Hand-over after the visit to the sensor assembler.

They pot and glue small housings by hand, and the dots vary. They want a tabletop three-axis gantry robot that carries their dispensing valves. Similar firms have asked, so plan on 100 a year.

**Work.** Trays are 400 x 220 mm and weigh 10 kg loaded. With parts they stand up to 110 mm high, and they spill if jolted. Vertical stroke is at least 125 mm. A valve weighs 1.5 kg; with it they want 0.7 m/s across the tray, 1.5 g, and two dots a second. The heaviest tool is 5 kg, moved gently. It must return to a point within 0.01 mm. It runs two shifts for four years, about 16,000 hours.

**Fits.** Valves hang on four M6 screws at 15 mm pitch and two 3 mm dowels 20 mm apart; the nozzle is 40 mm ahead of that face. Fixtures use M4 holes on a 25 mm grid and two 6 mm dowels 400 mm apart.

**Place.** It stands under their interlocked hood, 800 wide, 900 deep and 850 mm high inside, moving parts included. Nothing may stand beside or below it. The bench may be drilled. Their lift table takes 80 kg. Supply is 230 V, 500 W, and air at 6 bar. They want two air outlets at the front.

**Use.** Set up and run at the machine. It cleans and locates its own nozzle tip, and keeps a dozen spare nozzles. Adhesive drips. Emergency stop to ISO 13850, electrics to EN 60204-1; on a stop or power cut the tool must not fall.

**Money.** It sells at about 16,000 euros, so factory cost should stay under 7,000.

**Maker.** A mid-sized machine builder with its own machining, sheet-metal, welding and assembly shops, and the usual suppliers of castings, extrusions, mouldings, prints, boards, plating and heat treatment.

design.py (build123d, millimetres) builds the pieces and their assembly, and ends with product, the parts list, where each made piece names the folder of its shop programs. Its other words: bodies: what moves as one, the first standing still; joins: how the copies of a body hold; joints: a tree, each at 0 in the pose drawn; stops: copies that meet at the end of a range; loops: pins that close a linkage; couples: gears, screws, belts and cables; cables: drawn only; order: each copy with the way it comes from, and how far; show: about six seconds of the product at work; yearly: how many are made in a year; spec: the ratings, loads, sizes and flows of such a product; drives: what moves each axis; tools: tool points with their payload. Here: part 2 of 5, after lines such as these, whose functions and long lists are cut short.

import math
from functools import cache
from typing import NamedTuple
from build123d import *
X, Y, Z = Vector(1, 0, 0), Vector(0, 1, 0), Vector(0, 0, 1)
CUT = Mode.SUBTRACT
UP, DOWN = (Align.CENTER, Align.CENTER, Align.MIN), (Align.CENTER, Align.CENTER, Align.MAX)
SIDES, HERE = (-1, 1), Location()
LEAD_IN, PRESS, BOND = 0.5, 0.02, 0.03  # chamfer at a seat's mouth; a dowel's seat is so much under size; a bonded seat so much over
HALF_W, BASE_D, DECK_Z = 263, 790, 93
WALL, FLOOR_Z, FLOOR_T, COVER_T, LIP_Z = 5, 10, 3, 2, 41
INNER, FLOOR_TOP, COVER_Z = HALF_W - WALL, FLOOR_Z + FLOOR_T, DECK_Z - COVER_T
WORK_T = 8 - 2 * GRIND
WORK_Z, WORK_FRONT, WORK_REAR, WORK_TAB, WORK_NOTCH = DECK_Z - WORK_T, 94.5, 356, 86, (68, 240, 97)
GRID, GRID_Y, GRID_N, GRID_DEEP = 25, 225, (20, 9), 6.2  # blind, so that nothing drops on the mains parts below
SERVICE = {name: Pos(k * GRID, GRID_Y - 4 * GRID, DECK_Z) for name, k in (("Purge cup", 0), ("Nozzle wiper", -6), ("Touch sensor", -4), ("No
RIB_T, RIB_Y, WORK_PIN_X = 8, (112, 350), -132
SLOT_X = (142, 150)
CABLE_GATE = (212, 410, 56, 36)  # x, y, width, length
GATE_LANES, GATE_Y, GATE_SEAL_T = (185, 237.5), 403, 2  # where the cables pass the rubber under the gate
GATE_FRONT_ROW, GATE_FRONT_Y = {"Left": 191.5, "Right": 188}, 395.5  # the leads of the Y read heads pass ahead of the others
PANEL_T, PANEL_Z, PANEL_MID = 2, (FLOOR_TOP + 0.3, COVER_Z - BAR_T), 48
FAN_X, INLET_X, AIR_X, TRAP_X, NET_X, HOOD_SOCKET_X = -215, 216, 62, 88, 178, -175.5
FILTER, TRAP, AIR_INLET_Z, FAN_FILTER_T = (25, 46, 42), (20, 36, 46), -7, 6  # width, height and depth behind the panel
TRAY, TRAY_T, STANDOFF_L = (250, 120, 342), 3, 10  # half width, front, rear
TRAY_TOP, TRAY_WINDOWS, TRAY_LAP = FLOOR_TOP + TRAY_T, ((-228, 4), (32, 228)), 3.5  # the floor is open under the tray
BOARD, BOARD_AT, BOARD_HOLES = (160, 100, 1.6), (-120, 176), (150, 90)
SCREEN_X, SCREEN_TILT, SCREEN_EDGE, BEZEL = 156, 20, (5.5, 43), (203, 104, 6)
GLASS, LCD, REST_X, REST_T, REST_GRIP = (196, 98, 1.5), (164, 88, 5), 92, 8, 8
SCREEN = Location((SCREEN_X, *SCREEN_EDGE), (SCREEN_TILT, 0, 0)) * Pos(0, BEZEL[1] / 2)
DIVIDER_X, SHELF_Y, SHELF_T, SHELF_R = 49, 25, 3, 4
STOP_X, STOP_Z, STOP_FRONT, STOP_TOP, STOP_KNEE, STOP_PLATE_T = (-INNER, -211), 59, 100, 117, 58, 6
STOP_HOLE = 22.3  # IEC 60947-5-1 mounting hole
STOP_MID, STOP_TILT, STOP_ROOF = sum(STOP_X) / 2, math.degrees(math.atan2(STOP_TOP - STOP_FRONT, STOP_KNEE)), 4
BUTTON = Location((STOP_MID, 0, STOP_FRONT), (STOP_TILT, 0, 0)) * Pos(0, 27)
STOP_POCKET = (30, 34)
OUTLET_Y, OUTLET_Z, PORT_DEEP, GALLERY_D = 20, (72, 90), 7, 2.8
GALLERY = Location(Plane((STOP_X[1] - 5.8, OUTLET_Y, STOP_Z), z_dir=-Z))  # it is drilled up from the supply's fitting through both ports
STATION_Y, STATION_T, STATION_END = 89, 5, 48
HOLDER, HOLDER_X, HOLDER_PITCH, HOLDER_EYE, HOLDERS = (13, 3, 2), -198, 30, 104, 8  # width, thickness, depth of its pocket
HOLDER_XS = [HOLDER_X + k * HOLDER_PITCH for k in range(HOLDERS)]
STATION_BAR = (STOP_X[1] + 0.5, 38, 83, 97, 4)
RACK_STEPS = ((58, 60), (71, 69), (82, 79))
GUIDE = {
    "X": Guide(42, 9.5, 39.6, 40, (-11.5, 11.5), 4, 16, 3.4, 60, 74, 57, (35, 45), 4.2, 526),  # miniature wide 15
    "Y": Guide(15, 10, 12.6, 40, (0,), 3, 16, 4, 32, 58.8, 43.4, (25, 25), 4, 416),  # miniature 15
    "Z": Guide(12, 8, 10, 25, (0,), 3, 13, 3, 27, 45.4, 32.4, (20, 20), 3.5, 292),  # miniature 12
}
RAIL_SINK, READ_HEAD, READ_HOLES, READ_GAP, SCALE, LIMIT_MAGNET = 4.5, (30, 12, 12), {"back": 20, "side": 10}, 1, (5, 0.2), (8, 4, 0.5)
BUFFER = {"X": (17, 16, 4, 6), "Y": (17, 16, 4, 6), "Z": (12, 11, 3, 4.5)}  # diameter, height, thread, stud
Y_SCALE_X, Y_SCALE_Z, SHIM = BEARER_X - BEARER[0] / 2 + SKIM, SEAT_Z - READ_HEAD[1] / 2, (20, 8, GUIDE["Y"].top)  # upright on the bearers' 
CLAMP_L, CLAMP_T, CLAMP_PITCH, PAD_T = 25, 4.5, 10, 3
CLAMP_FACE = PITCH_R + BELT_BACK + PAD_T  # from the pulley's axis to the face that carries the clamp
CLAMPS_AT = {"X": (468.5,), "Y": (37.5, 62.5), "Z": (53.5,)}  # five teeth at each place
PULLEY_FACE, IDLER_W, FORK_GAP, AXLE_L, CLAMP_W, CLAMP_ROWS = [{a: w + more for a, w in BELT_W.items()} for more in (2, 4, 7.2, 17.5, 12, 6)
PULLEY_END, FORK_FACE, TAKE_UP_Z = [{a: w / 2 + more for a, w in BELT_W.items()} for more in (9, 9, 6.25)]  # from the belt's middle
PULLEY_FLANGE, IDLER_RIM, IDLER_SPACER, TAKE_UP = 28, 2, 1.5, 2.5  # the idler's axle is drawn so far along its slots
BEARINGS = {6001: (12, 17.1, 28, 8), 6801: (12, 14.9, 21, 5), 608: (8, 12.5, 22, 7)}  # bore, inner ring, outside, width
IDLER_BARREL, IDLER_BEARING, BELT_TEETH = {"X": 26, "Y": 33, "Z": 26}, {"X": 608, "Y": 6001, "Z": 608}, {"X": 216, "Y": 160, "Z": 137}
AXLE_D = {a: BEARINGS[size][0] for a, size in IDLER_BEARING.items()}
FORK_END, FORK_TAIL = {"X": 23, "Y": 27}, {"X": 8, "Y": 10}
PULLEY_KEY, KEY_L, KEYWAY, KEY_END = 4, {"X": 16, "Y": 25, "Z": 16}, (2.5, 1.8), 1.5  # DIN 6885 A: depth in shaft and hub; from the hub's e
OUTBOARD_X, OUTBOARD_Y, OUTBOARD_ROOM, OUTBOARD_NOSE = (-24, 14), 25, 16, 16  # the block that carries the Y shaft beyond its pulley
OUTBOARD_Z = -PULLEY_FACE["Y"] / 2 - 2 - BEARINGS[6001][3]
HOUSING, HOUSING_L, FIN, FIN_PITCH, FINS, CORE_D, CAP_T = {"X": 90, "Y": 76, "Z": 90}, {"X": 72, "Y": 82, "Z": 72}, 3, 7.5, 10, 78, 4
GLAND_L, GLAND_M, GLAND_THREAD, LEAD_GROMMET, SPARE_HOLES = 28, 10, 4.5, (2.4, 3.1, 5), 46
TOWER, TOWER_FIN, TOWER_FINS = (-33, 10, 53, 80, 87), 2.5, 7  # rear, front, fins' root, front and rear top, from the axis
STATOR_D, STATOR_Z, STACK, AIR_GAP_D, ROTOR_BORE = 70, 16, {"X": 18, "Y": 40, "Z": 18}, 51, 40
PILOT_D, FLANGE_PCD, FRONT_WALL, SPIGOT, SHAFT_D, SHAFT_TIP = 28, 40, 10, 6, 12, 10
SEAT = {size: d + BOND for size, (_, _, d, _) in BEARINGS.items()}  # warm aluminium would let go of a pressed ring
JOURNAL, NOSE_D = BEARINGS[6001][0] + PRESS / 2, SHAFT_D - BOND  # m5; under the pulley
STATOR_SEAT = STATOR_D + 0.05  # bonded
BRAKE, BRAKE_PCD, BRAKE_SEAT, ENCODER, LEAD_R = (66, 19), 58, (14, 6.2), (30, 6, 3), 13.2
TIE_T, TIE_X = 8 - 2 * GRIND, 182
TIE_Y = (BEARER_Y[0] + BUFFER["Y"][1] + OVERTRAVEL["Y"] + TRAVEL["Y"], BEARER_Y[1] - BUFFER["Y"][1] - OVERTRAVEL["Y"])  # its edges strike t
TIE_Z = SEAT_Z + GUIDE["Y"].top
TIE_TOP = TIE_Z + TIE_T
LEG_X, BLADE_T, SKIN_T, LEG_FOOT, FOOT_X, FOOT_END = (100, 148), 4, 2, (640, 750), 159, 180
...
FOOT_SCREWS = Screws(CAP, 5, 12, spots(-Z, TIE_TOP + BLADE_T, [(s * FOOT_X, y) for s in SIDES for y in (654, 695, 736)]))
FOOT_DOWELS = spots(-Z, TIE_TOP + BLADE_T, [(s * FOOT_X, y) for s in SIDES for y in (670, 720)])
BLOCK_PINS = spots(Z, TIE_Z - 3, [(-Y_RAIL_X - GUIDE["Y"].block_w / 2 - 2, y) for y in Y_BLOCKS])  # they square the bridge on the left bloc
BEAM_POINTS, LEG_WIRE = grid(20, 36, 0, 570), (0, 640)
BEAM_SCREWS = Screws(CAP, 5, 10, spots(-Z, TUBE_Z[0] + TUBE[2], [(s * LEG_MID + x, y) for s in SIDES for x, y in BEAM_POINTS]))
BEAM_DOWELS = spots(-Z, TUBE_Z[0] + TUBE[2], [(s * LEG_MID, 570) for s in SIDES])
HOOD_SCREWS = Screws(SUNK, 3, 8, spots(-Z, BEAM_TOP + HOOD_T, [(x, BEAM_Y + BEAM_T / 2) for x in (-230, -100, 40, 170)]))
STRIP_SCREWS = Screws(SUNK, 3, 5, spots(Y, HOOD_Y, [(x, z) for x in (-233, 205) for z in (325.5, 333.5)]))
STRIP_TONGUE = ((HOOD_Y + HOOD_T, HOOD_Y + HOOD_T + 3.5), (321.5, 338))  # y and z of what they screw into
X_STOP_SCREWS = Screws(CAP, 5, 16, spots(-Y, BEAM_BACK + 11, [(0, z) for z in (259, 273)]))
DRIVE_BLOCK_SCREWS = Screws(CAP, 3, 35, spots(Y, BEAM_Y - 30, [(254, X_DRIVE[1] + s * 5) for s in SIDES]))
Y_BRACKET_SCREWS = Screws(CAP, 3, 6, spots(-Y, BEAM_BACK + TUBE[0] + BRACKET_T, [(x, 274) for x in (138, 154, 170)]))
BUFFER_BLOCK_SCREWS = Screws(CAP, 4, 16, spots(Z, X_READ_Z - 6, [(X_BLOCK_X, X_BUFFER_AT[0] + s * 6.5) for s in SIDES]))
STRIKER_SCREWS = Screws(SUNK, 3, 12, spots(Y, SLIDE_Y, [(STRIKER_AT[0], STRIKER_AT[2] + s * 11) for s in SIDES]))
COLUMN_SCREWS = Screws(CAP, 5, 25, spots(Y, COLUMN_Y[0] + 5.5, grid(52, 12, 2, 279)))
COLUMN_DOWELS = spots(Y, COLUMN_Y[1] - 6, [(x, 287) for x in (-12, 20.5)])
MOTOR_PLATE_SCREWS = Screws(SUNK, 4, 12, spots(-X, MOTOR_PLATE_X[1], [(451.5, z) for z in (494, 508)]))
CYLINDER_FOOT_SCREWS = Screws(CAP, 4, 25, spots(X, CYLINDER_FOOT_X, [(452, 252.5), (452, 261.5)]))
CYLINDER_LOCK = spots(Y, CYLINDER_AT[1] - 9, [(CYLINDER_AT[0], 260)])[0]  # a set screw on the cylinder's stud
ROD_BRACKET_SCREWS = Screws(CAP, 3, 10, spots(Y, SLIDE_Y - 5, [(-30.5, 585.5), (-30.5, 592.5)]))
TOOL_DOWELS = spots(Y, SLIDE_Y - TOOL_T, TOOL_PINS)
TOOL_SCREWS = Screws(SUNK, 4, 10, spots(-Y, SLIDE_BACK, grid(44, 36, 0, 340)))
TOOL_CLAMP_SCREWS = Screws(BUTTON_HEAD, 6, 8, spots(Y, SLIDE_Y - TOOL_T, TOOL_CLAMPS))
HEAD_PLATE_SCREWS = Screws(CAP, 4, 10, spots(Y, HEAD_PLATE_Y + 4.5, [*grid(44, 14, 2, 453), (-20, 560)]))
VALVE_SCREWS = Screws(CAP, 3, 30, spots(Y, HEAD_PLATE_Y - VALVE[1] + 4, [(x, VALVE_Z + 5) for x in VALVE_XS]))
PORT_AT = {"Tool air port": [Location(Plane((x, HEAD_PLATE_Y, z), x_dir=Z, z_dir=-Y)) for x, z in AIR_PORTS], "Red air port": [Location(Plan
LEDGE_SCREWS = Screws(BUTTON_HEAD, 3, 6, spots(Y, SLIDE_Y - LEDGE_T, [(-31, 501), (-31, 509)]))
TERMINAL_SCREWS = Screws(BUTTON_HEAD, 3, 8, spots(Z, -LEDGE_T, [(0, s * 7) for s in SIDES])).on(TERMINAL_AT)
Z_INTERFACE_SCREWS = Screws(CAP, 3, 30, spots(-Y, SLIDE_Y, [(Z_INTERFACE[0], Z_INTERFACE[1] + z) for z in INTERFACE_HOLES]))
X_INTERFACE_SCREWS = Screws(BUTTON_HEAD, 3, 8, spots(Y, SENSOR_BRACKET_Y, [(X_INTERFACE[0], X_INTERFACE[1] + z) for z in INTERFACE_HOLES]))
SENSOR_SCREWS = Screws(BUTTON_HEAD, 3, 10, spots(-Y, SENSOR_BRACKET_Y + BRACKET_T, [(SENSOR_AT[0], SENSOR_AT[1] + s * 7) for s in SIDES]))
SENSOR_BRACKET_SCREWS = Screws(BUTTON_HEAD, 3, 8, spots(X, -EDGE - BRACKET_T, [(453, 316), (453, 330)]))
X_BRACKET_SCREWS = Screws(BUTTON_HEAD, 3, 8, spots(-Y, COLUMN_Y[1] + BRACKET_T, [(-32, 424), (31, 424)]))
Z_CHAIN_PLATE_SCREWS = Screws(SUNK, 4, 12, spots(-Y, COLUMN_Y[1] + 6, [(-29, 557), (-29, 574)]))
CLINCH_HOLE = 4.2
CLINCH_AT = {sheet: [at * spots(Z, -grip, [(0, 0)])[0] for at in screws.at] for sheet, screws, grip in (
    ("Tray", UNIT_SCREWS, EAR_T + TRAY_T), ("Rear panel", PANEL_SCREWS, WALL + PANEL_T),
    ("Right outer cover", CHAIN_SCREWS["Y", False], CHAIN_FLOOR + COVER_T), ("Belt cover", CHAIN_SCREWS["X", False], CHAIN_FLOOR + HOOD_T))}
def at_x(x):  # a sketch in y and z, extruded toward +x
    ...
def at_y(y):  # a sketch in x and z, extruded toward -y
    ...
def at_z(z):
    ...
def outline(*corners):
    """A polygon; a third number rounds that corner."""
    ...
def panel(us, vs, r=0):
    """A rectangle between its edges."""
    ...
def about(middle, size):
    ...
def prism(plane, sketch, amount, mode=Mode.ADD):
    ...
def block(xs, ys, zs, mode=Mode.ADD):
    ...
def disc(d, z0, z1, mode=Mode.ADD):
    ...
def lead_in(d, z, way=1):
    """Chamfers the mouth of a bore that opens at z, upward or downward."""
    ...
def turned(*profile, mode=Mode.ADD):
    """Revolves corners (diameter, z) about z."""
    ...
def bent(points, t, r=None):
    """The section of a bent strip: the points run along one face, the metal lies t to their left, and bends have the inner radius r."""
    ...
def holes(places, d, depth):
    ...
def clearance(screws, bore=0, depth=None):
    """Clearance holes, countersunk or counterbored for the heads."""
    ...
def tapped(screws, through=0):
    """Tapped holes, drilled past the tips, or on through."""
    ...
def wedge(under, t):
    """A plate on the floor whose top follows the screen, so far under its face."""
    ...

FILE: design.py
def make_screen_rest():
    with BuildPart() as rest:
        wedge(BEZEL[2], REST_T)
        screws = BEZEL_SCREWS.seen_from(Pos(SCREEN_X + REST_X))
        with Locations(screws.at):  # notches for the driver
            Box(2 * REST_T, 9, DECK_Z, align=UP, mode=CUT)
        clearance(screws)
        tapped(REST_SCREWS.seen_from(Pos(SCREEN_X + REST_X)))
    return rest.part


def stop_window(z, t):
    prism(at_z(z), panel(about(STOP_MID, 22), (38, 62), 5), t, CUT)


def make_station_shelf():
    with BuildPart() as shelf:
        prism(at_x(-INNER), bent([(RIB_Y[0] - RIB_T / 2, LIP_Z), (SHELF_Y, LIP_Z), (SHELF_Y, FLOOR_TOP)], SHELF_T, SHELF_R), INNER + DIVIDER_X)
        stop_window(LIP_Z - SHELF_T, SHELF_T)
        block((-INNER, STOP_X[1]), (SHELF_Y, SHELF_Y + SHELF_R + 2 * SHELF_T), (FLOOR_TOP, LIP_Z), CUT)  # the outlets' tube passes
        tapped(RACK_SCREWS)
    return shelf.part


# ---- Deck, panel and tray
def make_work_plate():
    left, right, notch = WORK_NOTCH
    with BuildPart() as plate:
        prism(at_z(WORK_Z), outline((-HALF_W, WORK_FRONT), (DIVIDER_X + 1, WORK_FRONT), (DIVIDER_X + 1, WORK_TAB, 2), (left - 4, WORK_TAB), (left + 2, notch), (right - 2, notch),
                                    (right + 4, WORK_TAB), (HALF_W, WORK_TAB, 2), (HALF_W, WORK_REAR), (-HALF_W, WORK_REAR)), WORK_T)
        with Locations((0, GRID_Y, DECK_Z)):
            with GridLocations(GRID, GRID, *GRID_N):
                Cylinder(2, GRID_DEEP, align=DOWN, mode=CUT)  # M4 for tooling
        holes(WORK_DOWELS, 6, GRID_DEEP - 1)  # 6 H7 for the tooling's dowels
        holes(WORK_PINS, 4 + PRESS, 5)
        holes(list(SERVICE.values()), 8, WORK_T)  # M8 x 1
        clearance(WORK_SCREWS)
    return plate.part


def make_inner_cover(side):
    with BuildPart() as cover:
        block((side * 0.2, side * SLOT_X[0]), (WORK_REAR + 0.5, BASE_D), (COVER_Z, DECK_Z))
        block((0, side * (HOUSING_L["Y"] / 2 + 0.5)), (Y_DRIVE - TOWER[1] - 0.5, Y_DRIVE - TOWER[0] + 0.5), (COVER_Z, DECK_Z), CUT)
        clearance(INNER_COVER_SCREWS)
    return cover.part


def make_outer_cover(side):
    x, y, w, length = CABLE_GATE
    with BuildPart() as cover:
        block((side * SLOT_X[1], side * HALF_W), (WORK_REAR + 0.5, BASE_D), (COVER_Z, DECK_Z))
        clearance(OUTER_COVER_SCREWS)
        if side > 0:
            prism(at_z(COVER_Z), panel(about(x, w), about(y, length), 5), COVER_T, CUT)
            holes(CLINCH_AT["Right outer cover"], CLINCH_HOLE, COVER_T)
    return cover.part


def make_gate_seal():
    x, y, w, length = CABLE_GATE
    with BuildPart() as seal:
        prism(at_z(COVER_Z - GATE_SEAL_T), panel(about(x, w + 7), about(y, length + 16), 5), GATE_SEAL_T)
        prism(at_z(COVER_Z - GATE_SEAL_T), panel(GATE_LANES, about(GATE_Y + 1, 11), 3), GATE_SEAL_T, CUT)
        prism(at_z(COVER_Z - GATE_SEAL_T), panel((GATE_LANES[0], GATE_FRONT_ROW["Left"] + SCALE_LEAD_D), (GATE_FRONT_Y - 2, GATE_Y + 2), 2), GATE_SEAL_T, CUT)
    return seal.part


def make_rear_panel():
    x = INNER
    with BuildPart() as rear:
        prism(at_z(PANEL_Z[0]), bent([(x, BASE_D - 21), (x, BASE_D), (-x, BASE_D), (-x, BASE_D - 21)], PANEL_T), PANEL_Z[1] - PANEL_Z[0])
        with BuildSketch(at_y(BASE_D)):
            for k, length in enumerate((26, 38, 50, 54, 50, 38, 26)):  # the fan's grille
                with Locations((FAN_X + (k - 3) * 7, PANEL_MID)):
                    SlotOverall(length, 4, rotation=90)
            with Locations((INLET_X, PANEL_MID)):
                RectangleRounded(47.5, 27.5, 2)  # IEC 60320 C14 with switch and fuse
            with Locations((AIR_X, PANEL_MID + AIR_INLET_Z), (NET_X, PANEL_MID), (HOOD_SOCKET_X, PANEL_MID)):
                Circle(4.25)
            with Locations((AIR_X, PANEL_MID + 12), (TRAP_X, PANEL_MID)):  # the regulator's knob with its gauge, and the trap's bowl
                Circle(9.5)
            with Locations((AIR_X, PANEL_MID - 18)):  # the filter's drain
                Circle(3.25)
        extrude(amount=PANEL_T, mode=CUT)
        for screws in (FAN_SCREWS, REAR_AIR_SCREWS, EARTH_SCREWS):
            clearance(screws)
        holes(CLINCH_AT["Rear panel"], CLINCH_HOLE, PANEL_T)
    return rear.part


def make_tray():
    with BuildPart() as tray:
        prism(at_z(FLOOR_TOP), panel((-TRAY[0], TRAY[0]), TRAY[1:], 5), TRAY_T)
        for screws in (TRAY_SCREWS, *SUPPLY_SCREWS.values()):
            clearance(screws)
        holes(CLINCH_AT["Tray"] + spots(-Z, TRAY_TOP, BOARD_POINTS), CLINCH_HOLE, TRAY_T)
    return tray.part


def make_controller():
    with BuildPart() as board:
        Box(*BOARD, align=UP)
        holes(spots(-Z, BOARD[2], grid(*BOARD_HOLES)), 3.2, BOARD[2])
    return board.part


# ---- Console and station
def make_bezel():
    with BuildPart() as bezel:
        prism(at_z(-BEZEL[2]), panel(about(0, BEZEL[0]), about(0, BEZEL[1]), 7), BEZEL[2])
        prism(at_z(-GLASS[2]), panel(about(0, GLASS[0] + 0.4), about(0, GLASS[1] + 0.4), 6.2), GLASS[2], CUT)
        prism(at_z(-BEZEL[2]), panel(about(0, LCD[0] + 4), about(0, LCD[1] + 4), 5.5), BEZEL[2], CUT)
        tapped(BEZEL_SCREWS.seen_from(SCREEN))
    return bezel.part


def make_stop_block():
    with BuildPart() as stop:
        prism(at_x(STOP_X[0]), outline((0, STOP_Z), (STATION_Y - 0.3, STOP_Z), (STATION_Y - 0.3, STOP_TOP), (STOP_KNEE, STOP_TOP), (0, STOP_FRONT)), STOP_X[1] - STOP_X[0])
        prism(Plane(BUTTON).offset(-STOP_ROOF), panel(about(0, STOP_POCKET[0]), about(0, STOP_POCKET[1]), 6.5), -60, CUT)
        holes([BUTTON], STOP_HOLE, STOP_ROOF)
        holes(spots(-X, STOP_X[1], [(OUTLET_Y, z) for z in OUTLET_Z]) + [GALLERY], 5, PORT_DEEP)  # M5
        holes([GALLERY], GALLERY_D, OUTLET_Z[1] + 1 - STOP_Z)
        tapped(STOP_SCREWS)
        tapped(LAYER_SCREWS)
    return stop.part


def make_stop_layer(bottom, top):
    with BuildPart() as layer:
        block(STOP_X, (0, STATION_Y - 0.3), (bottom, top))
        stop_window(bottom, top - bottom)
        holes([GALLERY * Rot(180, 0, 0)], 8.4, STOP_Z - LIP_Z)  # round the air fitting
        clearance(LAYER_SCREWS)
    return layer.part


def make_nozzle_rack():
    with BuildPart() as rack:
        for y, z in RACK_STEPS:
            block((STOP_X[1] + 0.3, STATION_END), (y, STATION_Y), (LIP_Z, z))
        for y, z in RACK_STEPS[:2]:  # spare nozzles stand in these, two rows of eight
            holes(spots(-Z, z, [(x, y + 6) for x in HOLDER_XS]), 2.8, 14)
        clearance(RACK_SCREWS, bore=3)
        tapped(STATION_SCREWS)
    return rack.part


def holder_shape(x, play, flare=0):
    r = HOLDER[0] / 2 + play
    side = [(r, HOLDER_EYE - r, r - 1), *([(r, STOP_TOP + 0.5, flare), (r + flare + 1, STOP_TOP + 0.5), (r + flare + 1, STOP_TOP + 1)] if flare else [(r, STOP_TOP)])]
    return outline(*[(x + u, *rest) for u, *rest in side], *[(x - u, *rest) for u, *rest in side[::-1]])


def make_station_plate():
    with BuildPart() as plate:
        block((STOP_X[0] + 0.3, STATION_END), (STATION_Y, STATION_Y + STATION_T), (LIP_Z + 0.5, STOP_TOP))
        for x in HOLDER_XS:
            prism(at_y(STATION_Y + HOLDER[2]), holder_shape(x, 0.25, 5), HOLDER[2], CUT)
            block(about(x + HOLDER_PITCH / 2, 2), (STATION_Y, STATION_Y + 1), (HOLDER_EYE, STOP_TOP), CUT)
        holes(spots(Y, STATION_Y, [(x + s * 10, 100.5) for x in HOLDER_XS for s in SIDES]), 2, STATION_T)
        tapped(HOLDER_SCREWS)
        clearance(STATION_SCREWS)
        tapped(STATION_BAR_SCREWS)
    return plate.part


def make_holder():
    with BuildPart() as holder:
        prism(at_y(HOLDER[2]), holder_shape(0, 0), HOLDER[1])
        block(about(0, HOLDER[0]), (HOLDER[2] - HOLDER[1] - 1.5, 0), (STOP_TOP - 2, STOP_TOP))  # its lip
        holes(spots(-Y, HOLDER[2], [(0, HOLDER_EYE)]), CLEAR[3], HOLDER[1])
    return holder.part


def make_station_bar():
    x0, x1, z0, z1, t = STATION_BAR
    with BuildPart() as bar:
        block((x0, x1), (STATION_Y - t, STATION_Y), (z0, z1))
        clearance(STATION_BAR_SCREWS)
    return bar.part


# ---- Motors: the flange lies on z = 0 and the shaft points to -z
def motor_bore(a):
    disc(PILOT_D - 0.04, -2, 0)
    disc(24, -2, 2, CUT)
    disc(SEAT[6001], 2, FRONT_WALL, CUT)
    disc(STATOR_D - 3, FRONT_WALL, STATOR_Z, CUT)
    disc(STATOR_SEAT, STATOR_Z, HOUSING_L[a], CUT)
    lead_in(SEAT[6001], FRONT_WALL)
    lead_in(STATOR_SEAT, HOUSING_L[a])
    tapped(FLANGE_SCREWS[a], through=6)
    tapped(cap_screws(a).on(Pos(0, 0, HOUSING_L[a])), through=0.5 if a == "X" else 0)
    holes([GLAND_AT[a]], GLAND_M, 6)


def flange_shape(side):
    h, c = side / 2, 4
    return outline(*[(x * (h - c * k), y * (h - c * (1 - k))) for x, y, ks in ((1, 1, (0, 1)), (-1, 1, (1, 0)), (-1, -1, (0, 1)), (1, -1, (1, 0))) for k in ks])


def make_motor_housing():
    with BuildPart() as housing:
        disc(CORE_D, 0, HOUSING_L["X"])
        for k in range(FINS):
            prism(at_z(k * FIN_PITCH), flange_shape(HOUSING["X"]), FIN if k < FINS - 1 else HOUSING_L["X"] - k * FIN_PITCH)
        motor_bore("X")
        holes(spots(Z, 0, grid(SPARE_HOLES, SPARE_HOLES)), 4, 7)  # M4, spare
        with Locations(GLAND_AT["X"]):
            Cylinder(GLAND_M / 2 + 1.5, 10, align=UP, mode=CUT)
    return housing.part


def make_y_motor_housing():
    h, (rear, front, root, front_top, rear_top) = HOUSING["Y"] / 2, TOWER
    pitch = (HOUSING_L["Y"] - TOWER_FIN) / (TOWER_FINS - 1)
    with BuildPart() as housing:
        prism(Plane.XY, flange_shape(HOUSING["Y"]), HOUSING_L["Y"])
        prism(Plane.XY, outline((front, -h), (-h, 4 - h), (-h, -h), (rear, -h), (rear, -rear_top), (front, -front_top)), HOUSING_L["Y"])
        for k in range(TOWER_FINS - 1):
            block((rear, front), (-root, -rear_top), (k * pitch + TOWER_FIN, (k + 1) * pitch), CUT)
        motor_bore("Y")
        tapped(OUTBOARD_SCREWS.on(Pos(0, 0, -NOSE["Y"])), through=3)
        holes([Pos(0, 0, -NOSE["Y"]) * at for at in OUTBOARD_DOWELS], 4 - PRESS, 19.5)
    return housing.part


def make_motor_cap(a):
    with BuildPart() as cap:
        prism(Plane.XY, flange_shape(HOUSING[a]), CAP_T)
        turned((0, -SPIGOT), (STATOR_D - 2 * LEAD_IN, -SPIGOT), (STATOR_D, LEAD_IN - SPIGOT), (STATOR_D, 0), (0, 0))
        disc(SEAT[6801], -SPIGOT, BEARINGS[6801][3] + 0.4 - SPIGOT, CUT)  # only the front bearing lies against a shoulder
        lead_in(SEAT[6801], -SPIGOT, -1)
        disc(17, -SPIGOT, CAP_T, CUT)
        disc(ENCODER[0] + 0.1, CAP_T - ENCODER[2], CAP_T, CUT)
        lead_in(ENCODER[0] + 0.1, CAP_T)
        holes([Pos(LEAD_R, 0, CAP_T)], 3, CAP_T + SPIGOT)  # the encoder's four wires go in here and along the groove
        with BuildSketch(at_z(-SPIGOT)):
            SlotCenterPoint((STATOR_D / 2, 0), (LEAD_R + 0.9, 0), 5)
        extrude(amount=2, mode=CUT)
        clearance(cap_screws(a))
        if a == "Z":
            clearance(BRAKE_SCREWS)
    return cap.part


def shaft_profile(a):
    """Corners (diameter, z) from the nose to the tail."""
    hub, tail, d, j, c = STATOR_Z + STACK[a] + 2, HOUSING_L[a] - SPIGOT, NOSE_D, JOURNAL, 0.5
    nose = (OUTBOARD_Z if a == "Y" else -PULLEY_FACE[a] / 2 - 1) - NOSE[a] - c
    tip = [(SHAFT_TIP - 2 * c, nose - 9), (SHAFT_TIP, nose - 9 + c), (SHAFT_TIP, nose)] * (a == "X")  # it shows in the drive block
    return [*tip, (d - 2 * c, nose), (d, nose + c), (d, 0), (j, 1), (j, FRONT_WALL), (16, FRONT_WALL), (16, STATOR_Z - 3.5), (43, STATOR_Z - 3.5), (43, STATOR_Z - 2),
            (ROTOR_BORE - 0.03, STATOR_Z - 2), (ROTOR_BORE - 0.03, hub - c), (ROTOR_BORE - 0.03 - 2 * c, hub), (BRAKE_SEAT[0] - 0.02, hub), (BRAKE_SEAT[0] - 0.02, tail), (j, tail), (j, tail + 5 - c), (j - 2 * c, tail + 5)]


SPACER_Z = {a: (PULLEY_END[a] - NOSE[a], FRONT_WALL - BEARINGS[6001][3]) for a in "XYZ"}  # between the pulley and the front bearing
KEY_FLOOR = SHAFT_D / 2 - KEYWAY[0]
KEY_AT = {a: Location(Plane((0, KEY_FLOOR, PULLEY_END[a] - KEY_END - KEY_L[a] / 2 - NOSE[a]), x_dir=Z, z_dir=Y)) for a in "XYZ"}


def key_shape(a):
    with BuildSketch(mode=Mode.PRIVATE) as key:
        SlotOverall(KEY_L[a], PULLEY_KEY)
    return key.sketch


def make_motor_shaft(a):
    profile = shaft_profile(a)
    nose, end = profile[0][1], profile[-1][1]
    with BuildPart() as shaft:
        turned((0, nose), *profile, (0, end))
        disc(6.1, end - 1.5, end, CUT)  # for the encoder's magnet
        prism(Plane(KEY_AT[a]), key_shape(a), PULLEY_KEY, CUT)
        if a == "Z":
            block((-7, 7), (BRAKE_SEAT[1], 7), (end - 5 - BRAKE[1], end - 5), CUT)  # flat that drives the brake's disc
    return shaft.part

def make_idler(a):
    half, barrel, size = IDLER_W[a] / 2, IDLER_BARREL[a], IDLER_BEARING[a]
    seat, (*_, outside, wide), d = SEAT[size], BEARINGS[size], barrel + 2 * IDLER_RIM
    side = [(outside - 4, half - wide), (seat, half - wide), (seat, half - 0.3), (seat + 0.6, half), (d, half), (d, half - 1.5), (barrel, half - 1.5)]
    with BuildPart() as idler:
        turned(*side, *[(d, -z) for d, z in side[::-1]])
    return idler.part


def make_idler_axle(a):
    d, length, c = AXLE_D[a] - 0.01, AXLE_L[a], 0.4
    with BuildPart() as axle:
        turned((0, -length / 2), (d - 2 * c, -length / 2), (d, c - length / 2), (d, length / 2 - c), (d - 2 * c, length / 2), (0, length / 2))
        holes(spots(-X, d / 2, TAKE_UP_POINTS[a]), 3, d)
    return axle.part


def take_up_slot(a):
    r = AXLE_D[a] / 2 + 0.05
    with BuildSketch(mode=Mode.PRIVATE) as slot:
        SlotCenterPoint((TAKE_UP / 2 - 0.25, 0), (TAKE_UP, 0), 2 * r)
    return slot.sketch


def make_idler_block(a):
    gap, face, end, tail = FORK_GAP[a] / 2, FORK_FACE[a], FORK_END[a], FORK_TAIL[a]
    front, (up, down), r = (-face - 1, about(0, 32), 3.2) if a == "X" else (-gap - 8, (-18, FORK_SOLE), 5.2)
    lip = -CLAMP_W[a] / 2 - 1  # the X block's front runs on over the clamp
    outer = [(-tail - 0.5, lip, r), (-end, lip), (-end, front)] if a == "X" else [(-tail, -gap - 1), (-tail, front)]
    with BuildPart() as fork:
        prism(at_y(down), outline((end, front), (end, face), (-tail, face), (-tail, gap + 1), (1.5 - tail, gap), (end - 4.5, gap, r), (end - 4.5, -gap, r), (1.5 - tail, -gap), *outer), down - up)
        if a == "X":  # a tongue behind the belt cover's strip
            origin = IDLER_AT[a].position
            (near, far), (low, high) = [y - origin.Y for y in STRIP_TONGUE[0]], STRIP_TONGUE[1]
            prism(at_y(high - origin.Z), outline((-end - 10, near), (9 - end, near), (9 - end, lip), (-end, far), (-end - 10, far)), high - low)
            tapped(STRIP_SCREWS.seen_from(IDLER_AT[a]), through=1)
        else:
            block((-tail, end), (down - SPINE_T - 0.5, down), (gap - r, face), CUT)  # clears the spine's bend
            tapped(FORK_SOLE_SCREWS)
        prism(at_z(front), take_up_slot(a), face - front, CUT)
        clearance(TAKE_UP_SCREWS[a], depth=end)
        holes(spots(-Z, face, FORK_POINTS), 4, face)
    return fork.part


def make_y_bearing_block():
    """It is dowelled to the motor through the spine, and open toward the belt."""
    face, wide, room = FORK_FACE["Y"], BEARINGS[6001][3], OUTBOARD_ROOM
    with BuildPart() as support:
        prism(at_z(OUTBOARD_Z - 1.5), panel((OUTBOARD_X[0], OUTBOARD_NOSE), about(0, 2 * OUTBOARD_Y), 3), face - OUTBOARD_Z + 1.5)
        block((OUTBOARD_X[1], OUTBOARD_NOSE), about(0, 2 * OUTBOARD_Y), (OUTBOARD_Z + wide, face), CUT)
        prism(at_z(OUTBOARD_Z + wide), panel((-room, 2 * room), about(0, 2 * room), 8.5), 2 * face, CUT)
        disc(SEAT[6001], OUTBOARD_Z, OUTBOARD_Z + wide, CUT)
        lead_in(SEAT[6001], OUTBOARD_Z + wide)
        disc(24, OUTBOARD_Z - 1.5, OUTBOARD_Z, CUT)
        clearance(OUTBOARD_SCREWS, bore=10)
        holes([at * Pos(0, 0, 2) for at in OUTBOARD_DOWELS], 4 + PRESS, 10)
    return support.part


def make_drive_block():
    (x, z), ((near, far), (low, high)) = X_DRIVE, STRIP_TONGUE
    with BuildPart() as guard:
        prism(at_z(z - 16), outline((216, 459), (BEAM_X[1], 459), (BEAM_X[1], BEAM_Y), (x + 15.5, BEAM_Y), (x + 15.5, 464, 3.5), (216, 464)), 32)
        prism(at_z(low), outline((200, near), (224, near), (224, 464), (216, far), (200, far)), high - low)  # a tongue behind the belt cover's strip
        holes(spots(Y, 459, [X_DRIVE]), SHAFT_TIP + 1, 5)
        tapped(STRIP_SCREWS, through=1)
        clearance(DRIVE_BLOCK_SCREWS, bore=8)
    return guard.part


def make_spine():
    face, front, rear, low, top = SPINE_X - SPINE_T, 358, Y_DRIVE - OUTBOARD_X[0] + 2, Y_AXIS_Z + 16, Y_AXIS_Z + OUTBOARD_Y + 1
    with BuildPart() as spine:
        prism(at_y(rear), bent([(SPINE_X - SPINE_FOOT, FLOOR_TOP), (SPINE_X, FLOOR_TOP), (SPINE_X, top)], SPINE_T), rear - front)
        prism(at_x(face), outline((front, low), (700, low), (710, top), (front, top)), SPINE_T, CUT)
        for y in range(413, 660, 90):
            prism(at_x(face), panel((y, y + 76), (Y_AXIS_Z - 15, Y_AXIS_Z + 7), 6), SPINE_T, CUT)
        holes([MOTOR_AT["Y"]], PILOT_D + 0.2, SPINE_T)
        holes([BELT_AT["Y"] * at for at in OUTBOARD_DOWELS], CLEAR[4], 18)
        for screws in (FLANGE_SCREWS["Y"].on(MOTOR_AT["Y"]), OUTBOARD_SCREWS.on(BELT_AT["Y"]), FORK_SCREWS["Y"].on(IDLER_AT["Y"]), FORK_SOLE_SCREWS.on(IDLER_AT["Y"]), SPINE_SCREWS):
            clearance(screws)
    return spine.part


def pilot_holes(screws, t):
    """Holes that take the heads of a clamp's short screws."""
    holes([at * Rot(180, 0, 0) for at in screws.at], HEAD_D[screws.m] + 0.2, t)


# ---- Bridge
def make_tie_plate():
    (front, rear), notch = TIE_Y, SPINE_X - SPINE_T - 1.5
    with BuildPart() as tie:
        prism(at_z(TIE_Z), outline((-TIE_X, front, 4), (TIE_X, front, 4), (TIE_X, rear, 4), (100, rear, 4), (100, 708), (75, 683), (notch, 683, 4), (notch, 708, 2), (-100, 708, 6), (-100, rear, 4), (-TIE_X, rear, 4)), TIE_T)
        prism(at_z(TIE_Z), panel((-36, 92), (front + 16, 667), 10), TIE_T, CUT)
        with BuildSketch(at_z(TIE_Z)):  # a notch behind each read head, for its lead
            with Locations((0, SCALE_LEAD_Y)):
                SlotOverall(2 * TIE_NOTCH_X, LEAD_NOTCH_W)
        extrude(amount=TIE_T, mode=CUT)
        clearance(BLOCK_SCREWS["Y"], bore=4)
        clearance(READ_SCREWS["Y"])
        clearance(CLAMP_SCREWS["Y"])
        pilot_holes(PAD_SCREWS["Y"], TIE_T)
        tapped(FOOT_SCREWS)
        tapped(TIE_CLIP_SCREWS, through=TIE_T)
        holes(BLOCK_PINS, 4 - PRESS, 14)
        holes(FOOT_DOWELS, 5 - PRESS, 14)
    return tie.part


def make_head_shim():
    with BuildPart() as shim:
        Box(*SHIM, align=UP)
        holes(spots(-Z, SHIM[2], [(x, 0) for x, _ in READ_SIDE]), CLEAR[3], SHIM[2])
    return shim.part


LEG_NOSE_LINE = [(LEG_FRONT, TIP_Z), (LEG_FRONT, KNEE_Z), LEG_CHIN, LEG_NOSE]
LEG_BACK_LINE = [(LEG_NECK, LEG_TOP), (LEG_REAR, KNEE_Z + 3), (LEG_REAR, TIP_Z)]
BLADE_X = LEG_X[1] - BLADE_T


def handed(side):
    """Turns the right leg's piece into the left one's."""
    if side < 0:
        mirror(about=Plane.YZ, mode=Mode.REPLACE)


def make_leg_blade(side):
    wide, deep, top = LEAD_GROOVE
    with BuildPart() as blade:
        prism(at_y(LEG_REAR), bent([(BLADE_X, LEG_TOP), (BLADE_X, TIE_TOP), (FOOT_END, TIE_TOP)], BLADE_T), LEG_REAR - LEG_NOSE[0])
        prism(at_x(BLADE_X), outline((LEG_FOOT[0], TIP_Z), (LEG_FOOT[0], TIE_TOP), (LEG_FOOT[1], TIE_TOP), (LEG_FOOT[1], TIP_Z), *LEG_BACK_LINE[::-1], (LEG_NOSE[0], LEG_TOP), *LEG_NOSE_LINE[::-1]), FOOT_END - BLADE_X, Mode.INTERSECT)
        clearance(FOOT_SCREWS)
        holes(FOOT_DOWELS, 5.02, BLADE_T)
        with BuildSketch(at_x(BLADE_X)):  # the read head's lead passes the deck's slot flush in this groove, bedded in neutral-cure silicone
            with Locations((SCALE_LEAD_Y, TIE_TOP)):
                SlotOverall(2 * (top - TIE_TOP), wide, rotation=90)
        extrude(amount=deep, mode=CUT)
        handed(side)
    return blade.part


def leg_front_view():
    prism(at_y(BASE_D), outline((BLADE_X - 2.5, TIP_Z), (BLADE_X, TIP_Z), (BLADE_X, LEG_TOP), (LEG_X[0], LEG_TOP), (LEG_X[0], KNEE_Z - 1)), BASE_D, Mode.INTERSECT)


LAMP_LEAN = math.degrees(math.atan2(LEG_FRONT - LEG_CHIN[0], LEG_CHIN[1] - KNEE_Z))
LAMP_AT = Pos(0, LEG_FRONT, KNEE_Z) * Rot(LAMP_LEAN, 0, 0) * Pos(0, 0, LAMP_Z - KNEE_Z) * Rot(90, 0, 0)


def make_leg_front(side):
    with BuildPart() as front:
        prism(at_x(LEG_X[0]), bent(LEG_NOSE_LINE[::-1], SKIN_T), BLADE_X - LEG_X[0])
        leg_front_view()
        holes([Pos(LEG_MID) * LAMP_AT], 6.2, SKIN_T)
        handed(side)
    return front.part


def make_leg_back(side):
    with BuildPart() as back:
        prism(at_x(LEG_X[0]), bent(LEG_BACK_LINE[::-1], SKIN_T), BLADE_X - LEG_X[0])
        leg_front_view()
        handed(side)
    return back.part


def make_leg_flank(side):
    knee, tip = (LEG_X[0], KNEE_Z - 1), (BLADE_X - 1.5, TIP_Z)
    slope = Vector(knee[0] - tip[0], 0, knee[1] - tip[1])
    with BuildPart() as flank:
        prism(at_y(LEG_REAR), bent([(LEG_X[0], LEG_TOP), knee, tip], SKIN_T), LEG_REAR - LEG_NOSE[0])
        edge = Plane((tip[0], SCALE_LEAD_Y, tip[1]), x_dir=slope, z_dir=Y.cross(slope))
        prism(edge, panel((-FLANK_NOTCH, FLANK_NOTCH), about(0, LEAD_NOTCH_W), 2), SKIN_T, CUT)  # the read head's lead enters the leg
        prism(at_x(LEG_X[0]), outline(*LEG_NOSE_LINE, (LEG_NOSE[0], LEG_TOP), LEG_BACK_LINE[0], (*LEG_BACK_LINE[1], 3 * SKIN_T), LEG_BACK_LINE[2]), BLADE_X - LEG_X[0], Mode.INTERSECT)
        for line in (LEG_NOSE_LINE, LEG_BACK_LINE):  # it lies between the front and the back
            prism(at_x(LEG_X[0]), bent(line[::-1], SKIN_T), BLADE_X - LEG_X[0], CUT)
        handed(side)
    return flank.part


def make_leg_head():
    with BuildPart() as head:
        block(about(0, LEG_X[1] - LEG_X[0]), (LEG_NOSE[0], LEG_NECK), (LEG_TOP, BEAM_Z))
        holes(spots(-Z, BEAM_Z, BEAM_POINTS), BEAM_SCREWS.m, LEG_HEAD_T)
        holes([Pos(-LEG_MID) * BEAM_DOWELS[1]], 5 - PRESS, TUBE[2] + LEG_HEAD_T)
        holes(spots(-Z, BEAM_Z, [LEG_WIRE]), 16, LEG_HEAD_T)
    return head.part


def make_beam_plate():
    (left, right), end = BEAM_X, GUIDE["X"].length / 2
    with BuildPart() as plate:
        prism(at_y(BEAM_BACK), outline((-end, BEAM_Z), (end, BEAM_Z), (end, 304), (right, 304), (right, BEAM_TOP), (left, BEAM_TOP), (left, 294), (-end, 294)), BEAM_T)
        block((left, end), (BEAM_Y, X_RAIL_Y), (BEAM_Z, X_RAIL_Z + GUIDE["X"].w / 2), CUT)  # the rail's seat and shoulder
        for x in range(-225, 150, 104):
            prism(at_y(BEAM_BACK), panel((x, x + 90), (310, 328), 6), BEAM_T, CUT)
        holes([MOTOR_AT["X"]], PILOT_D, BEAM_T)
        clearance(FLANGE_SCREWS["X"].on(MOTOR_AT["X"]))
        clearance(FORK_SCREWS["X"].on(IDLER_AT["X"]))
        for screws in (RAIL_SCREWS["X"], HOOD_SCREWS, DRIVE_BLOCK_SCREWS, X_STOP_SCREWS.on(*X_STOP_AT)):
            tapped(screws)
    return plate.part


def make_beam_tube():
    w, h, t = TUBE
    with BuildPart() as tube:
        prism(at_x(-TUBE_X), panel((BEAM_BACK, BEAM_BACK + w), TUBE_Z, 1.5 * t), 2 * TUBE_X)
        prism(at_x(-TUBE_X), panel((BEAM_BACK + t, BEAM_BACK + w - t), (TUBE_Z[0] + t, TUBE_Z[1] - t), 0.5 * t), 2 * TUBE_X, CUT)
        block((-TUBE_X, TUBE_X), (BEAM_BACK, BEAM_BACK + w), (TUBE_Z[0], BEAM_Z), CUT)  # the seat for both legs
        clearance(BEAM_SCREWS)
        holes(BEAM_DOWELS, 5.02, t)
        holes(BEAM_SCREWS.on(Pos(0, 0, h - t)).at, 12, t)  # for the driver
        tapped(Y_BRACKET_SCREWS)
        tapped(BEAM_CLIP_SCREWS)
        tapped(SOCKET_SCREWS["X"])
    return tube.part


def make_x_stop():
    (y, z), head = X_BUFFER_AT, X_STOP_SCREWS.at[0].position.Y
    with BuildPart() as stop:
        prism(at_x(-X_STOP_T / 2), outline((BEAM_BACK, z + 4), (y - 9, z - 4.5), (y + 8, z - 4.5), (y + 8, BEAM_Z), (head, BEAM_Z, 2), (head, 279), (BEAM_BACK, 279)), X_STOP_T)
        clearance(X_STOP_SCREWS)
    return stop.part


def make_belt_cover():
    top, left, right = BEAM_TOP + HOOD_T, BEAM_X[0] - 3 * HOOD_T, BEAM_X[1] + 2 * HOOD_T + 0.5
    with BuildPart() as cover:
        prism(at_y(BEAM_Y - 0.5), bent([(right, 304), (right, top), (left, top), (left, 304)], HOOD_T), BEAM_Y - 0.5 - HOOD_Y)
        block((BEAM_X[0], 186), (BEAM_Y - 1, HOOD_REAR), (BEAM_TOP, top))  # the X chain lies on it
        block((HOOD_STRIP[0] - 2, HOOD_STRIP[1] + 2), (HOOD_Y, HOOD_Y + 2.5 * HOOD_T), (BEAM_TOP, top), CUT)  # bend reliefs
        prism(at_x(HOOD_STRIP[0]), bent([(HOOD_Y + 10, top), (HOOD_Y, top), (HOOD_Y, HOOD_LIP)], HOOD_T), HOOD_STRIP[1] - HOOD_STRIP[0])
        prism(at_z(BEAM_TOP), panel(about(20, 4), (470, 488), 1.5), HOOD_T, CUT)  # for the tie that holds the cables
        clearance(HOOD_SCREWS)
        clearance(STRIP_SCREWS)
        holes(CLINCH_AT["Belt cover"], CLINCH_HOLE, HOOD_T)
    return cover.part


def chain_seat(a):
    return (CHAIN_SCREWS[a, True].at[0] * Pos(0, 0, -CHAIN_FLOOR)).position


def make_y_chain_bracket():
    y, seat = BEAM_BACK + TUBE[0], chain_seat("Y")
    with BuildPart() as bracket:
        prism(at_x(128), bent([(seat.Y + 15, seat.Z), (y, seat.Z), (y, 264)], BRACKET_T), 118)
        block((128, 164), (y + 18, seat.Y + 15), (264, seat.Z), CUT)
        clearance(Y_BRACKET_SCREWS)
        tapped(CHAIN_SCREWS["Y", True])
    return bracket.part


# ---- Carriage and column
def make_carriage():
    shelf, (low, high), seat = X_DRIVE[1] - CLAMP_FACE, about(X_RAIL_Z, GUIDE["X"].block_w), (X_READ_Z - 6, X_READ_Z)
    arm, clamp = about(X_BLOCK_X, READ_HEAD[0] + 4), X_DRIVE[0] - CLAMPS_AT["X"][0] - HEAD_X
    with BuildPart() as carriage:
        block((-EDGE, EDGE), (COLUMN_Y[1], X_BLOCK_Y), (low, shelf))
        block((-EDGE, EDGE), (X_BLOCK_Y, X_BLOCK_Y + 3), (high, shelf))  # this ledge squares it on the block's reference side
        block(about(clamp, CLAMP_L + 1), (X_BLOCK_Y, 493), (high, shelf))  # carries the belt clamp
        block(arm, (COLUMN_Y[1] + CARRIAGE_ARM, X_BLOCK_Y), (seat[0], low))  # carries the read head and the buffers
        block(arm, (X_BLOCK_Y, X_SCALE_Y + READ_HEAD[1] / 2 + 1), seat)
        block(about(X_BLOCK_X, BUFFER_BLOCK[0]), (X_BLOCK_Y, X_BUFFER_AT[0] + BUFFER_BLOCK[1] / 2), seat)
        prism(at_y(COLUMN_Y[1]), panel((-15, 19), (260, 280), 5.5), -CARRIAGE_POCKET, CUT)
        block(about(Z_BELT_X, BELT_GROOVE[0]), (COLUMN_Y[1], COLUMN_Y[1] + BELT_GROOVE[1]), (low, shelf), CUT)  # the Z belt runs in it
        clearance(BLOCK_SCREWS["X"].seen_from(HEAD), bore=20)
        clearance(READ_SCREWS["X"].seen_from(HEAD))
        clearance(BUFFER_BLOCK_SCREWS)
        tapped(CLAMP_SCREWS["X"].seen_from(HEAD))
        tapped(COLUMN_SCREWS)
        holes(COLUMN_DOWELS, 4 - PRESS, 14)
    return carriage.part


def make_buffer_block():
    w, length, h = BUFFER_BLOCK
    with BuildPart() as seat:
        block(about(X_BLOCK_X, w), about(X_BUFFER_AT[0], length), (X_READ_Z, X_READ_Z + h))
        holes([HEAD.inverse() * BUFFER_AT["X"][0]], BUFFER["X"][2], w)
        tapped(BUFFER_BLOCK_SCREWS)
    return seat.part


def make_column():
    (front, back), (bottom, top), gap, step = COLUMN_Y, COLUMN_Z, about(Z_BELT_X, FORK_GAP["Z"]), MOTOR_PLATE_X[0]
    web, belt = front + COLUMN_WEB, about(Z_BELT_X, 20)
    with BuildPart() as column:
        prism(at_y(back), outline((-EDGE, bottom), (EDGE, bottom), (EDGE, COLUMN_STEP), (step, COLUMN_STEP), (step, 542), (-10, 542, 6.5), (-10, top), (-EDGE, top)), back - front)
        block((gap[0] - 6.5, gap[1] + 6.5), (front - 7, front), (bottom, 276))  # the idler's cheeks
        prism(at_y(back), outline((gap[0], bottom + 1.5), (gap[0] - 1, bottom), (gap[1] + 1, bottom), (gap[1], bottom + 1.5), (gap[1], 280, 5.5), (gap[0], 280, 5.5)), 30, CUT)
        prism(at_y(back), outline((belt[0], 270), (belt[1], 270), (belt[1], 308), (27, 308, 5.5), (27, 478, 5.5), (belt[1], 478), (belt[1], 550), (-10, 550), (-10, 536), (-29, 536, 5.5), (-29, 308, 5.5), (belt[0], 308)), back - web, CUT)
        prism(at_y(back), panel((0, STRIKER_AT[0] + BUFFER["Z"][0] / 2 + 0.5), STRIKER_SLOT, 3.2), back - front, CUT)  # its ends stop the slide
        prism(Plane(HEAD.inverse() * IDLER_AT["Z"]).offset(-EDGE - Z_BELT_X), take_up_slot("Z"), COLUMN_W, CUT)
        clearance(Z_TAKE_UP_SCREWS.seen_from(HEAD), depth=22)
        clearance(COLUMN_SCREWS, bore=6)
        holes([at * Pos(0, 0, 2) for at in COLUMN_DOWELS], 4.02, 8)
        for screws in (RAIL_SCREWS["Z"].seen_from(HEAD), MOTOR_PLATE_SCREWS, CYLINDER_FOOT_SCREWS, SENSOR_BRACKET_SCREWS, X_BRACKET_SCREWS, Z_CHAIN_PLATE_SCREWS):
            tapped(screws)
    return column.part


def make_motor_plate():
    (y0, y1), (z0, z1), frame = about(Z_AXIS_Y, 42), about(Z_DRIVE, 46), HEAD.inverse() * MOTOR_AT["Z"]
    with BuildPart() as plate:
        prism(at_x(MOTOR_PLATE_X[0]), outline((COLUMN_Y[0], COLUMN_STEP), (COLUMN_Y[1], COLUMN_STEP), (COLUMN_Y[1], 516), (y1, z0), (y1, z1, 3), (y0, z1, 3), (y0, z0), (COLUMN_Y[0], 516)), MOTOR_PLATE_X[1] - MOTOR_PLATE_X[0])
        holes([frame], PILOT_D, 6)
        clearance(FLANGE_SCREWS["Z"].on(frame))
        clearance(MOTOR_PLATE_SCREWS)
    return plate.part


def make_cylinder_foot():
    with BuildPart() as foot:
        block((CYLINDER_FOOT_X, -EDGE), (425, COLUMN_Y[1]), (248, CYLINDER_Z))
        holes(spots(-Z, CYLINDER_Z, [CYLINDER_AT]), 8, 18)
        holes([CYLINDER_LOCK], 4, 9)
        clearance(CYLINDER_FOOT_SCREWS)
    return foot.part


def make_sensor_bracket():
    y = SENSOR_BRACKET_Y
    with BuildPart() as bracket:
        prism(at_z(290), bent([(-86, y), (-EDGE, y), (-EDGE, COLUMN_Y[1])], BRACKET_T), 46)
        prism(at_y(y + BRACKET_T), outline((-86, 322), (-78, 322), (-72, 336), (-86, 336)), BRACKET_T, CUT)
        for screws in (SENSOR_BRACKET_SCREWS, X_INTERFACE_SCREWS, SENSOR_SCREWS):
            clearance(screws)
    return bracket.part


def make_x_chain_bracket():
    y, z = COLUMN_Y[1], chain_seat("X").Z
    with BuildPart() as bracket:
        prism(at_x(-EDGE - 1), bent([(512, z), (y, z), (y, 416)], BRACKET_T), COLUMN_W + 1)
        clearance(X_BRACKET_SCREWS)
        for screws in (CHAIN_SCREWS["X", True], SOCKET_SCREWS["Z"]):
            tapped(screws.seen_from(HEAD))
    return bracket.part


def make_z_chain_plate():
    with BuildPart() as plate:
        prism(at_y(COLUMN_Y[1] + 6), panel((-EDGE - 1, 18), (549, 586), 2), 6)
        clearance(Z_CHAIN_PLATE_SCREWS)
        tapped(CHAIN_SCREWS["Z", False].seen_from(HEAD), through=4)
    return plate.part


# ---- Slide
def make_slide():
    w, (x, z, length, height) = EDGE - 0.5, SLIDE_SLOT
    with BuildPart() as slide:
        prism(at_y(SLIDE_BACK), outline((-w, SLIDE_Z), (w, SLIDE_Z), (w, 509), (21, 509), (21, 526), (-5, 526, 6.5), (-5, COLUMN_Z[1]), (-w, COLUMN_Z[1])), SLIDE_T)
        prism(at_y(SLIDE_BACK), panel(about(x, length), about(z, height), 1.6), SLIDE_T, CUT)
        prism(at_y(SLIDE_BACK), panel(about(TOOL_CLAMPS[0][0], 7), (TOOL_CLAMPS[0][1] - 5, TOOL_CLAMPS[-1][1] + 5), 1.5), SLIDE_T, CUT)  # clears the clamp screws' tips
        clearance(BLOCK_SCREWS["Z"].seen_from(HEAD), bore=4)
        for screws in (READ_SCREWS["Z"].seen_from(HEAD), CLAMP_SCREWS["Z"].seen_from(HEAD), TOOL_SCREWS, STRIKER_SCREWS):
            clearance(screws)
        pilot_holes(PAD_SCREWS["Z"].seen_from(HEAD), SLIDE_T)
        for screws in (HEAD_PLATE_SCREWS, ROD_BRACKET_SCREWS, LEDGE_SCREWS):
            tapped(screws)
    return slide.part

def make_striker():
    (x, y, z), (t, length) = STRIKER_AT, STRIKER
    side = [(SLIDE_BACK, length / 2), (SLIDE_BACK + 8, length / 2), (SLIDE_BACK + 8, STRIKER_NOSE / 2, 1.5), (y + 5.5, STRIKER_NOSE / 2)]
    with BuildPart() as striker:
        prism(at_x(x - t / 2), outline(*[(u, z + v, *r) for u, v, *r in side], *[(u, z - v, *r) for u, v, *r in side[::-1]]), t)
        holes([HEAD.inverse() * BUFFER_AT["Z"][0]], BUFFER["Z"][2], STRIKER_NOSE)
        tapped(STRIKER_SCREWS)
    return striker.part


def make_tool_plate():
    face = SLIDE_Y - TOOL_T
    with BuildPart() as plate:
        block(TOOL_X, (face, SLIDE_Y), TOOL_Z)
        block((TOOL_X[1] - TOOL_LIP[0], TOOL_X[1]), (face - TOOL_LIP[1], face), TOOL_Z)  # a tool lies against this lip, on two dowels, and the four M6 screws hold its claw
        block((TOOL_X[1] - TOOL_LIP[0], TOOL_X[1]), (face - TOOL_LIP[1], face - TOOL_LIP[1] + 2), about(sum(TOOL_Z) / 2, 3.2), CUT)  # a notch marks its middle
        tapped(TOOL_CLAMP_SCREWS)
        tapped(TOOL_SCREWS, through=2.4)
        holes(TOOL_DOWELS, 3, TOOL_T)  # 3 H7 for the tool's dowels
    return plate.part


def make_head_plate():
    with BuildPart() as plate:
        prism(at_y(SLIDE_Y), outline((-26, 441, 4), (31, 441, 4), (31, 484, 5.5), (49, 484, 3), (49, 510, 3), (21, 510, 5.5), (21, 586, 4), (-26, 586, 4)), HEAD_PLATE_T)
        for x, z in SOCKETS:
            prism(at_y(SLIDE_Y), panel(about(x, SOCKET[0]), about(z, SOCKET[1]), 2.2), HEAD_PLATE_T, CUT)
        for xs in ((-34, -14), (17, 37)):  # a tongue stands between the two lowest screws
            prism(at_y(HEAD_PLATE_Y + 4.5), panel(xs, (433, 453), 2.2), 4.5, CUT)
        prism(at_y(SLIDE_Y), panel(*WIRE_POCKET, 3.2), WIRE_DEEP, CUT)
        prism(at_y(SLIDE_Y), panel(about(WIRE_X, 6.4), (WIRE_POCKET[1][1] - 5, WIRE_SLOT[1]), 3.1), WIRE_DEEP, CUT)
        prism(at_y(SLIDE_Y), panel(about(WIRE_X, 6.4), WIRE_SLOT, 3.1), HEAD_PLATE_T, CUT)
        holes([at for places in PORT_AT.values() for at in places], 5, 7)  # M5
        clearance(HEAD_PLATE_SCREWS, bore=6)
        clearance(Z_INTERFACE_SCREWS)
        tapped(VALVE_SCREWS, through=6)
        tapped(CHAIN_SCREWS["Z", True].seen_from(HEAD), through=8)
    return plate.part


ROD_SEAT = Pos(*CYLINDER_AT, ROD_TOP[1])


def make_rod_bracket():
    left, right = ROD_BRACKET_X
    with BuildPart() as bracket:
        prism(at_z(ROD_TOP[0]), outline((left, SLIDE_Y - 5), (right, SLIDE_Y - 5), (right, SLIDE_Y), (-EDGE - 1, SLIDE_Y), (-EDGE - 1, 440), (left, 440)), ROD_TOP[1] - ROD_TOP[0])
        holes([ROD_SEAT], ROD_D, ROD_TOP[1] - ROD_TOP[0])
        clearance(ROD_BRACKET_SCREWS)
    return bracket.part


def make_terminal_shelf():
    left, right, front, bottom, top = LEDGE
    with BuildPart() as shelf:
        prism(at_x(left), bent([(front, bottom), (SLIDE_Y, bottom), (SLIDE_Y, top)], LEDGE_T), right - left)
        clearance(LEDGE_SCREWS)
        clearance(TERMINAL_SCREWS)
    return shelf.part


# ---- Bought parts
@cache
def make_screw(standard, m, length):
    c, key = 0.12 * m, KEY[m][standard != CAP]
    head = {CAP: [(m, 0), (HEAD_D[m], 0), (HEAD_D[m], 0.9 * m), (0.9 * HEAD_D[m], m), (0, m)],
            SUNK: [(m, -0.62 * m), (2.24 * m, 0), (0, 0)],
            BUTTON_HEAD: [(m, 0), (min(1.9 * m, 10.5), 0), (min(1.9 * m, 10.5), 0.1 * m), (1.5 * m, 0.36 * m), (0.85 * m, 0.55 * m), (0, 0.55 * m)]}[standard]
    with BuildPart() as screw:
        turned((0, -length), (m - 2 * c, -length), (m, c - length), *head)
        with BuildSketch(at_z(head[-1][1])):
            RegularPolygon(key / 2, 6, major_radius=False)
        extrude(amount=-0.45 * m, mode=CUT)
    return screw.part


def make_set_screw():
    with BuildPart() as screw:
        turned((0, -5), (3.1, -5), (4, -4.5), (4, 0), (0, 0))
        with BuildSketch():
            RegularPolygon(1, 6, major_radius=False)
        extrude(amount=-2, mode=CUT)
    return screw.part


def hexagon(flats, z0, z1):
    with BuildSketch(at_z(z0), mode=Mode.PRIVATE) as sketch:
        RegularPolygon(flats / 2, 6, major_radius=False)
    extrude(sketch.sketch, z1 - z0)


def make_nut(m, flats, h):
    with BuildPart() as nut:
        hexagon(flats, 0, h)
        disc(m, 0, h, CUT)
    return nut.part


def make_clinch_nut():
    with BuildPart() as nut:
        turned((3, -0.9), (CLINCH_HOLE, -0.9), (CLINCH_HOLE, 0), (6.3, 0), (6.3, 1.5), (3, 1.5))
    return nut.part


def make_key(a):
    with BuildPart() as key:
        prism(Plane.XY, key_shape(a), PULLEY_KEY)
    return key.part


def make_ring(bore, d, length):
    with BuildPart() as ring:
        disc(d, 0, length)
        if bore:
            disc(bore, 0, length, CUT)
    return ring.part


def make_idler_spacer(a):
    return make_ring(AXLE_D[a] + 0.05, AXLE_D[a] + 4, IDLER_SPACER)


def make_pulley_spacer(a):
    return make_ring(SHAFT_D + 0.1, 16, SPACER_Z[a][1] - SPACER_Z[a][0])


def make_dowel(d, length):
    with BuildPart() as dowel:
        turned((0, 0), (0.8 * d, 0), (d, 0.1 * d), (d, length - 0.1 * d), (0.8 * d, length), (0, length))
    return dowel.part


def make_bearing_inner(size):
    bore, ring, _, wide = BEARINGS[size]
    return make_ring(bore, ring, wide)
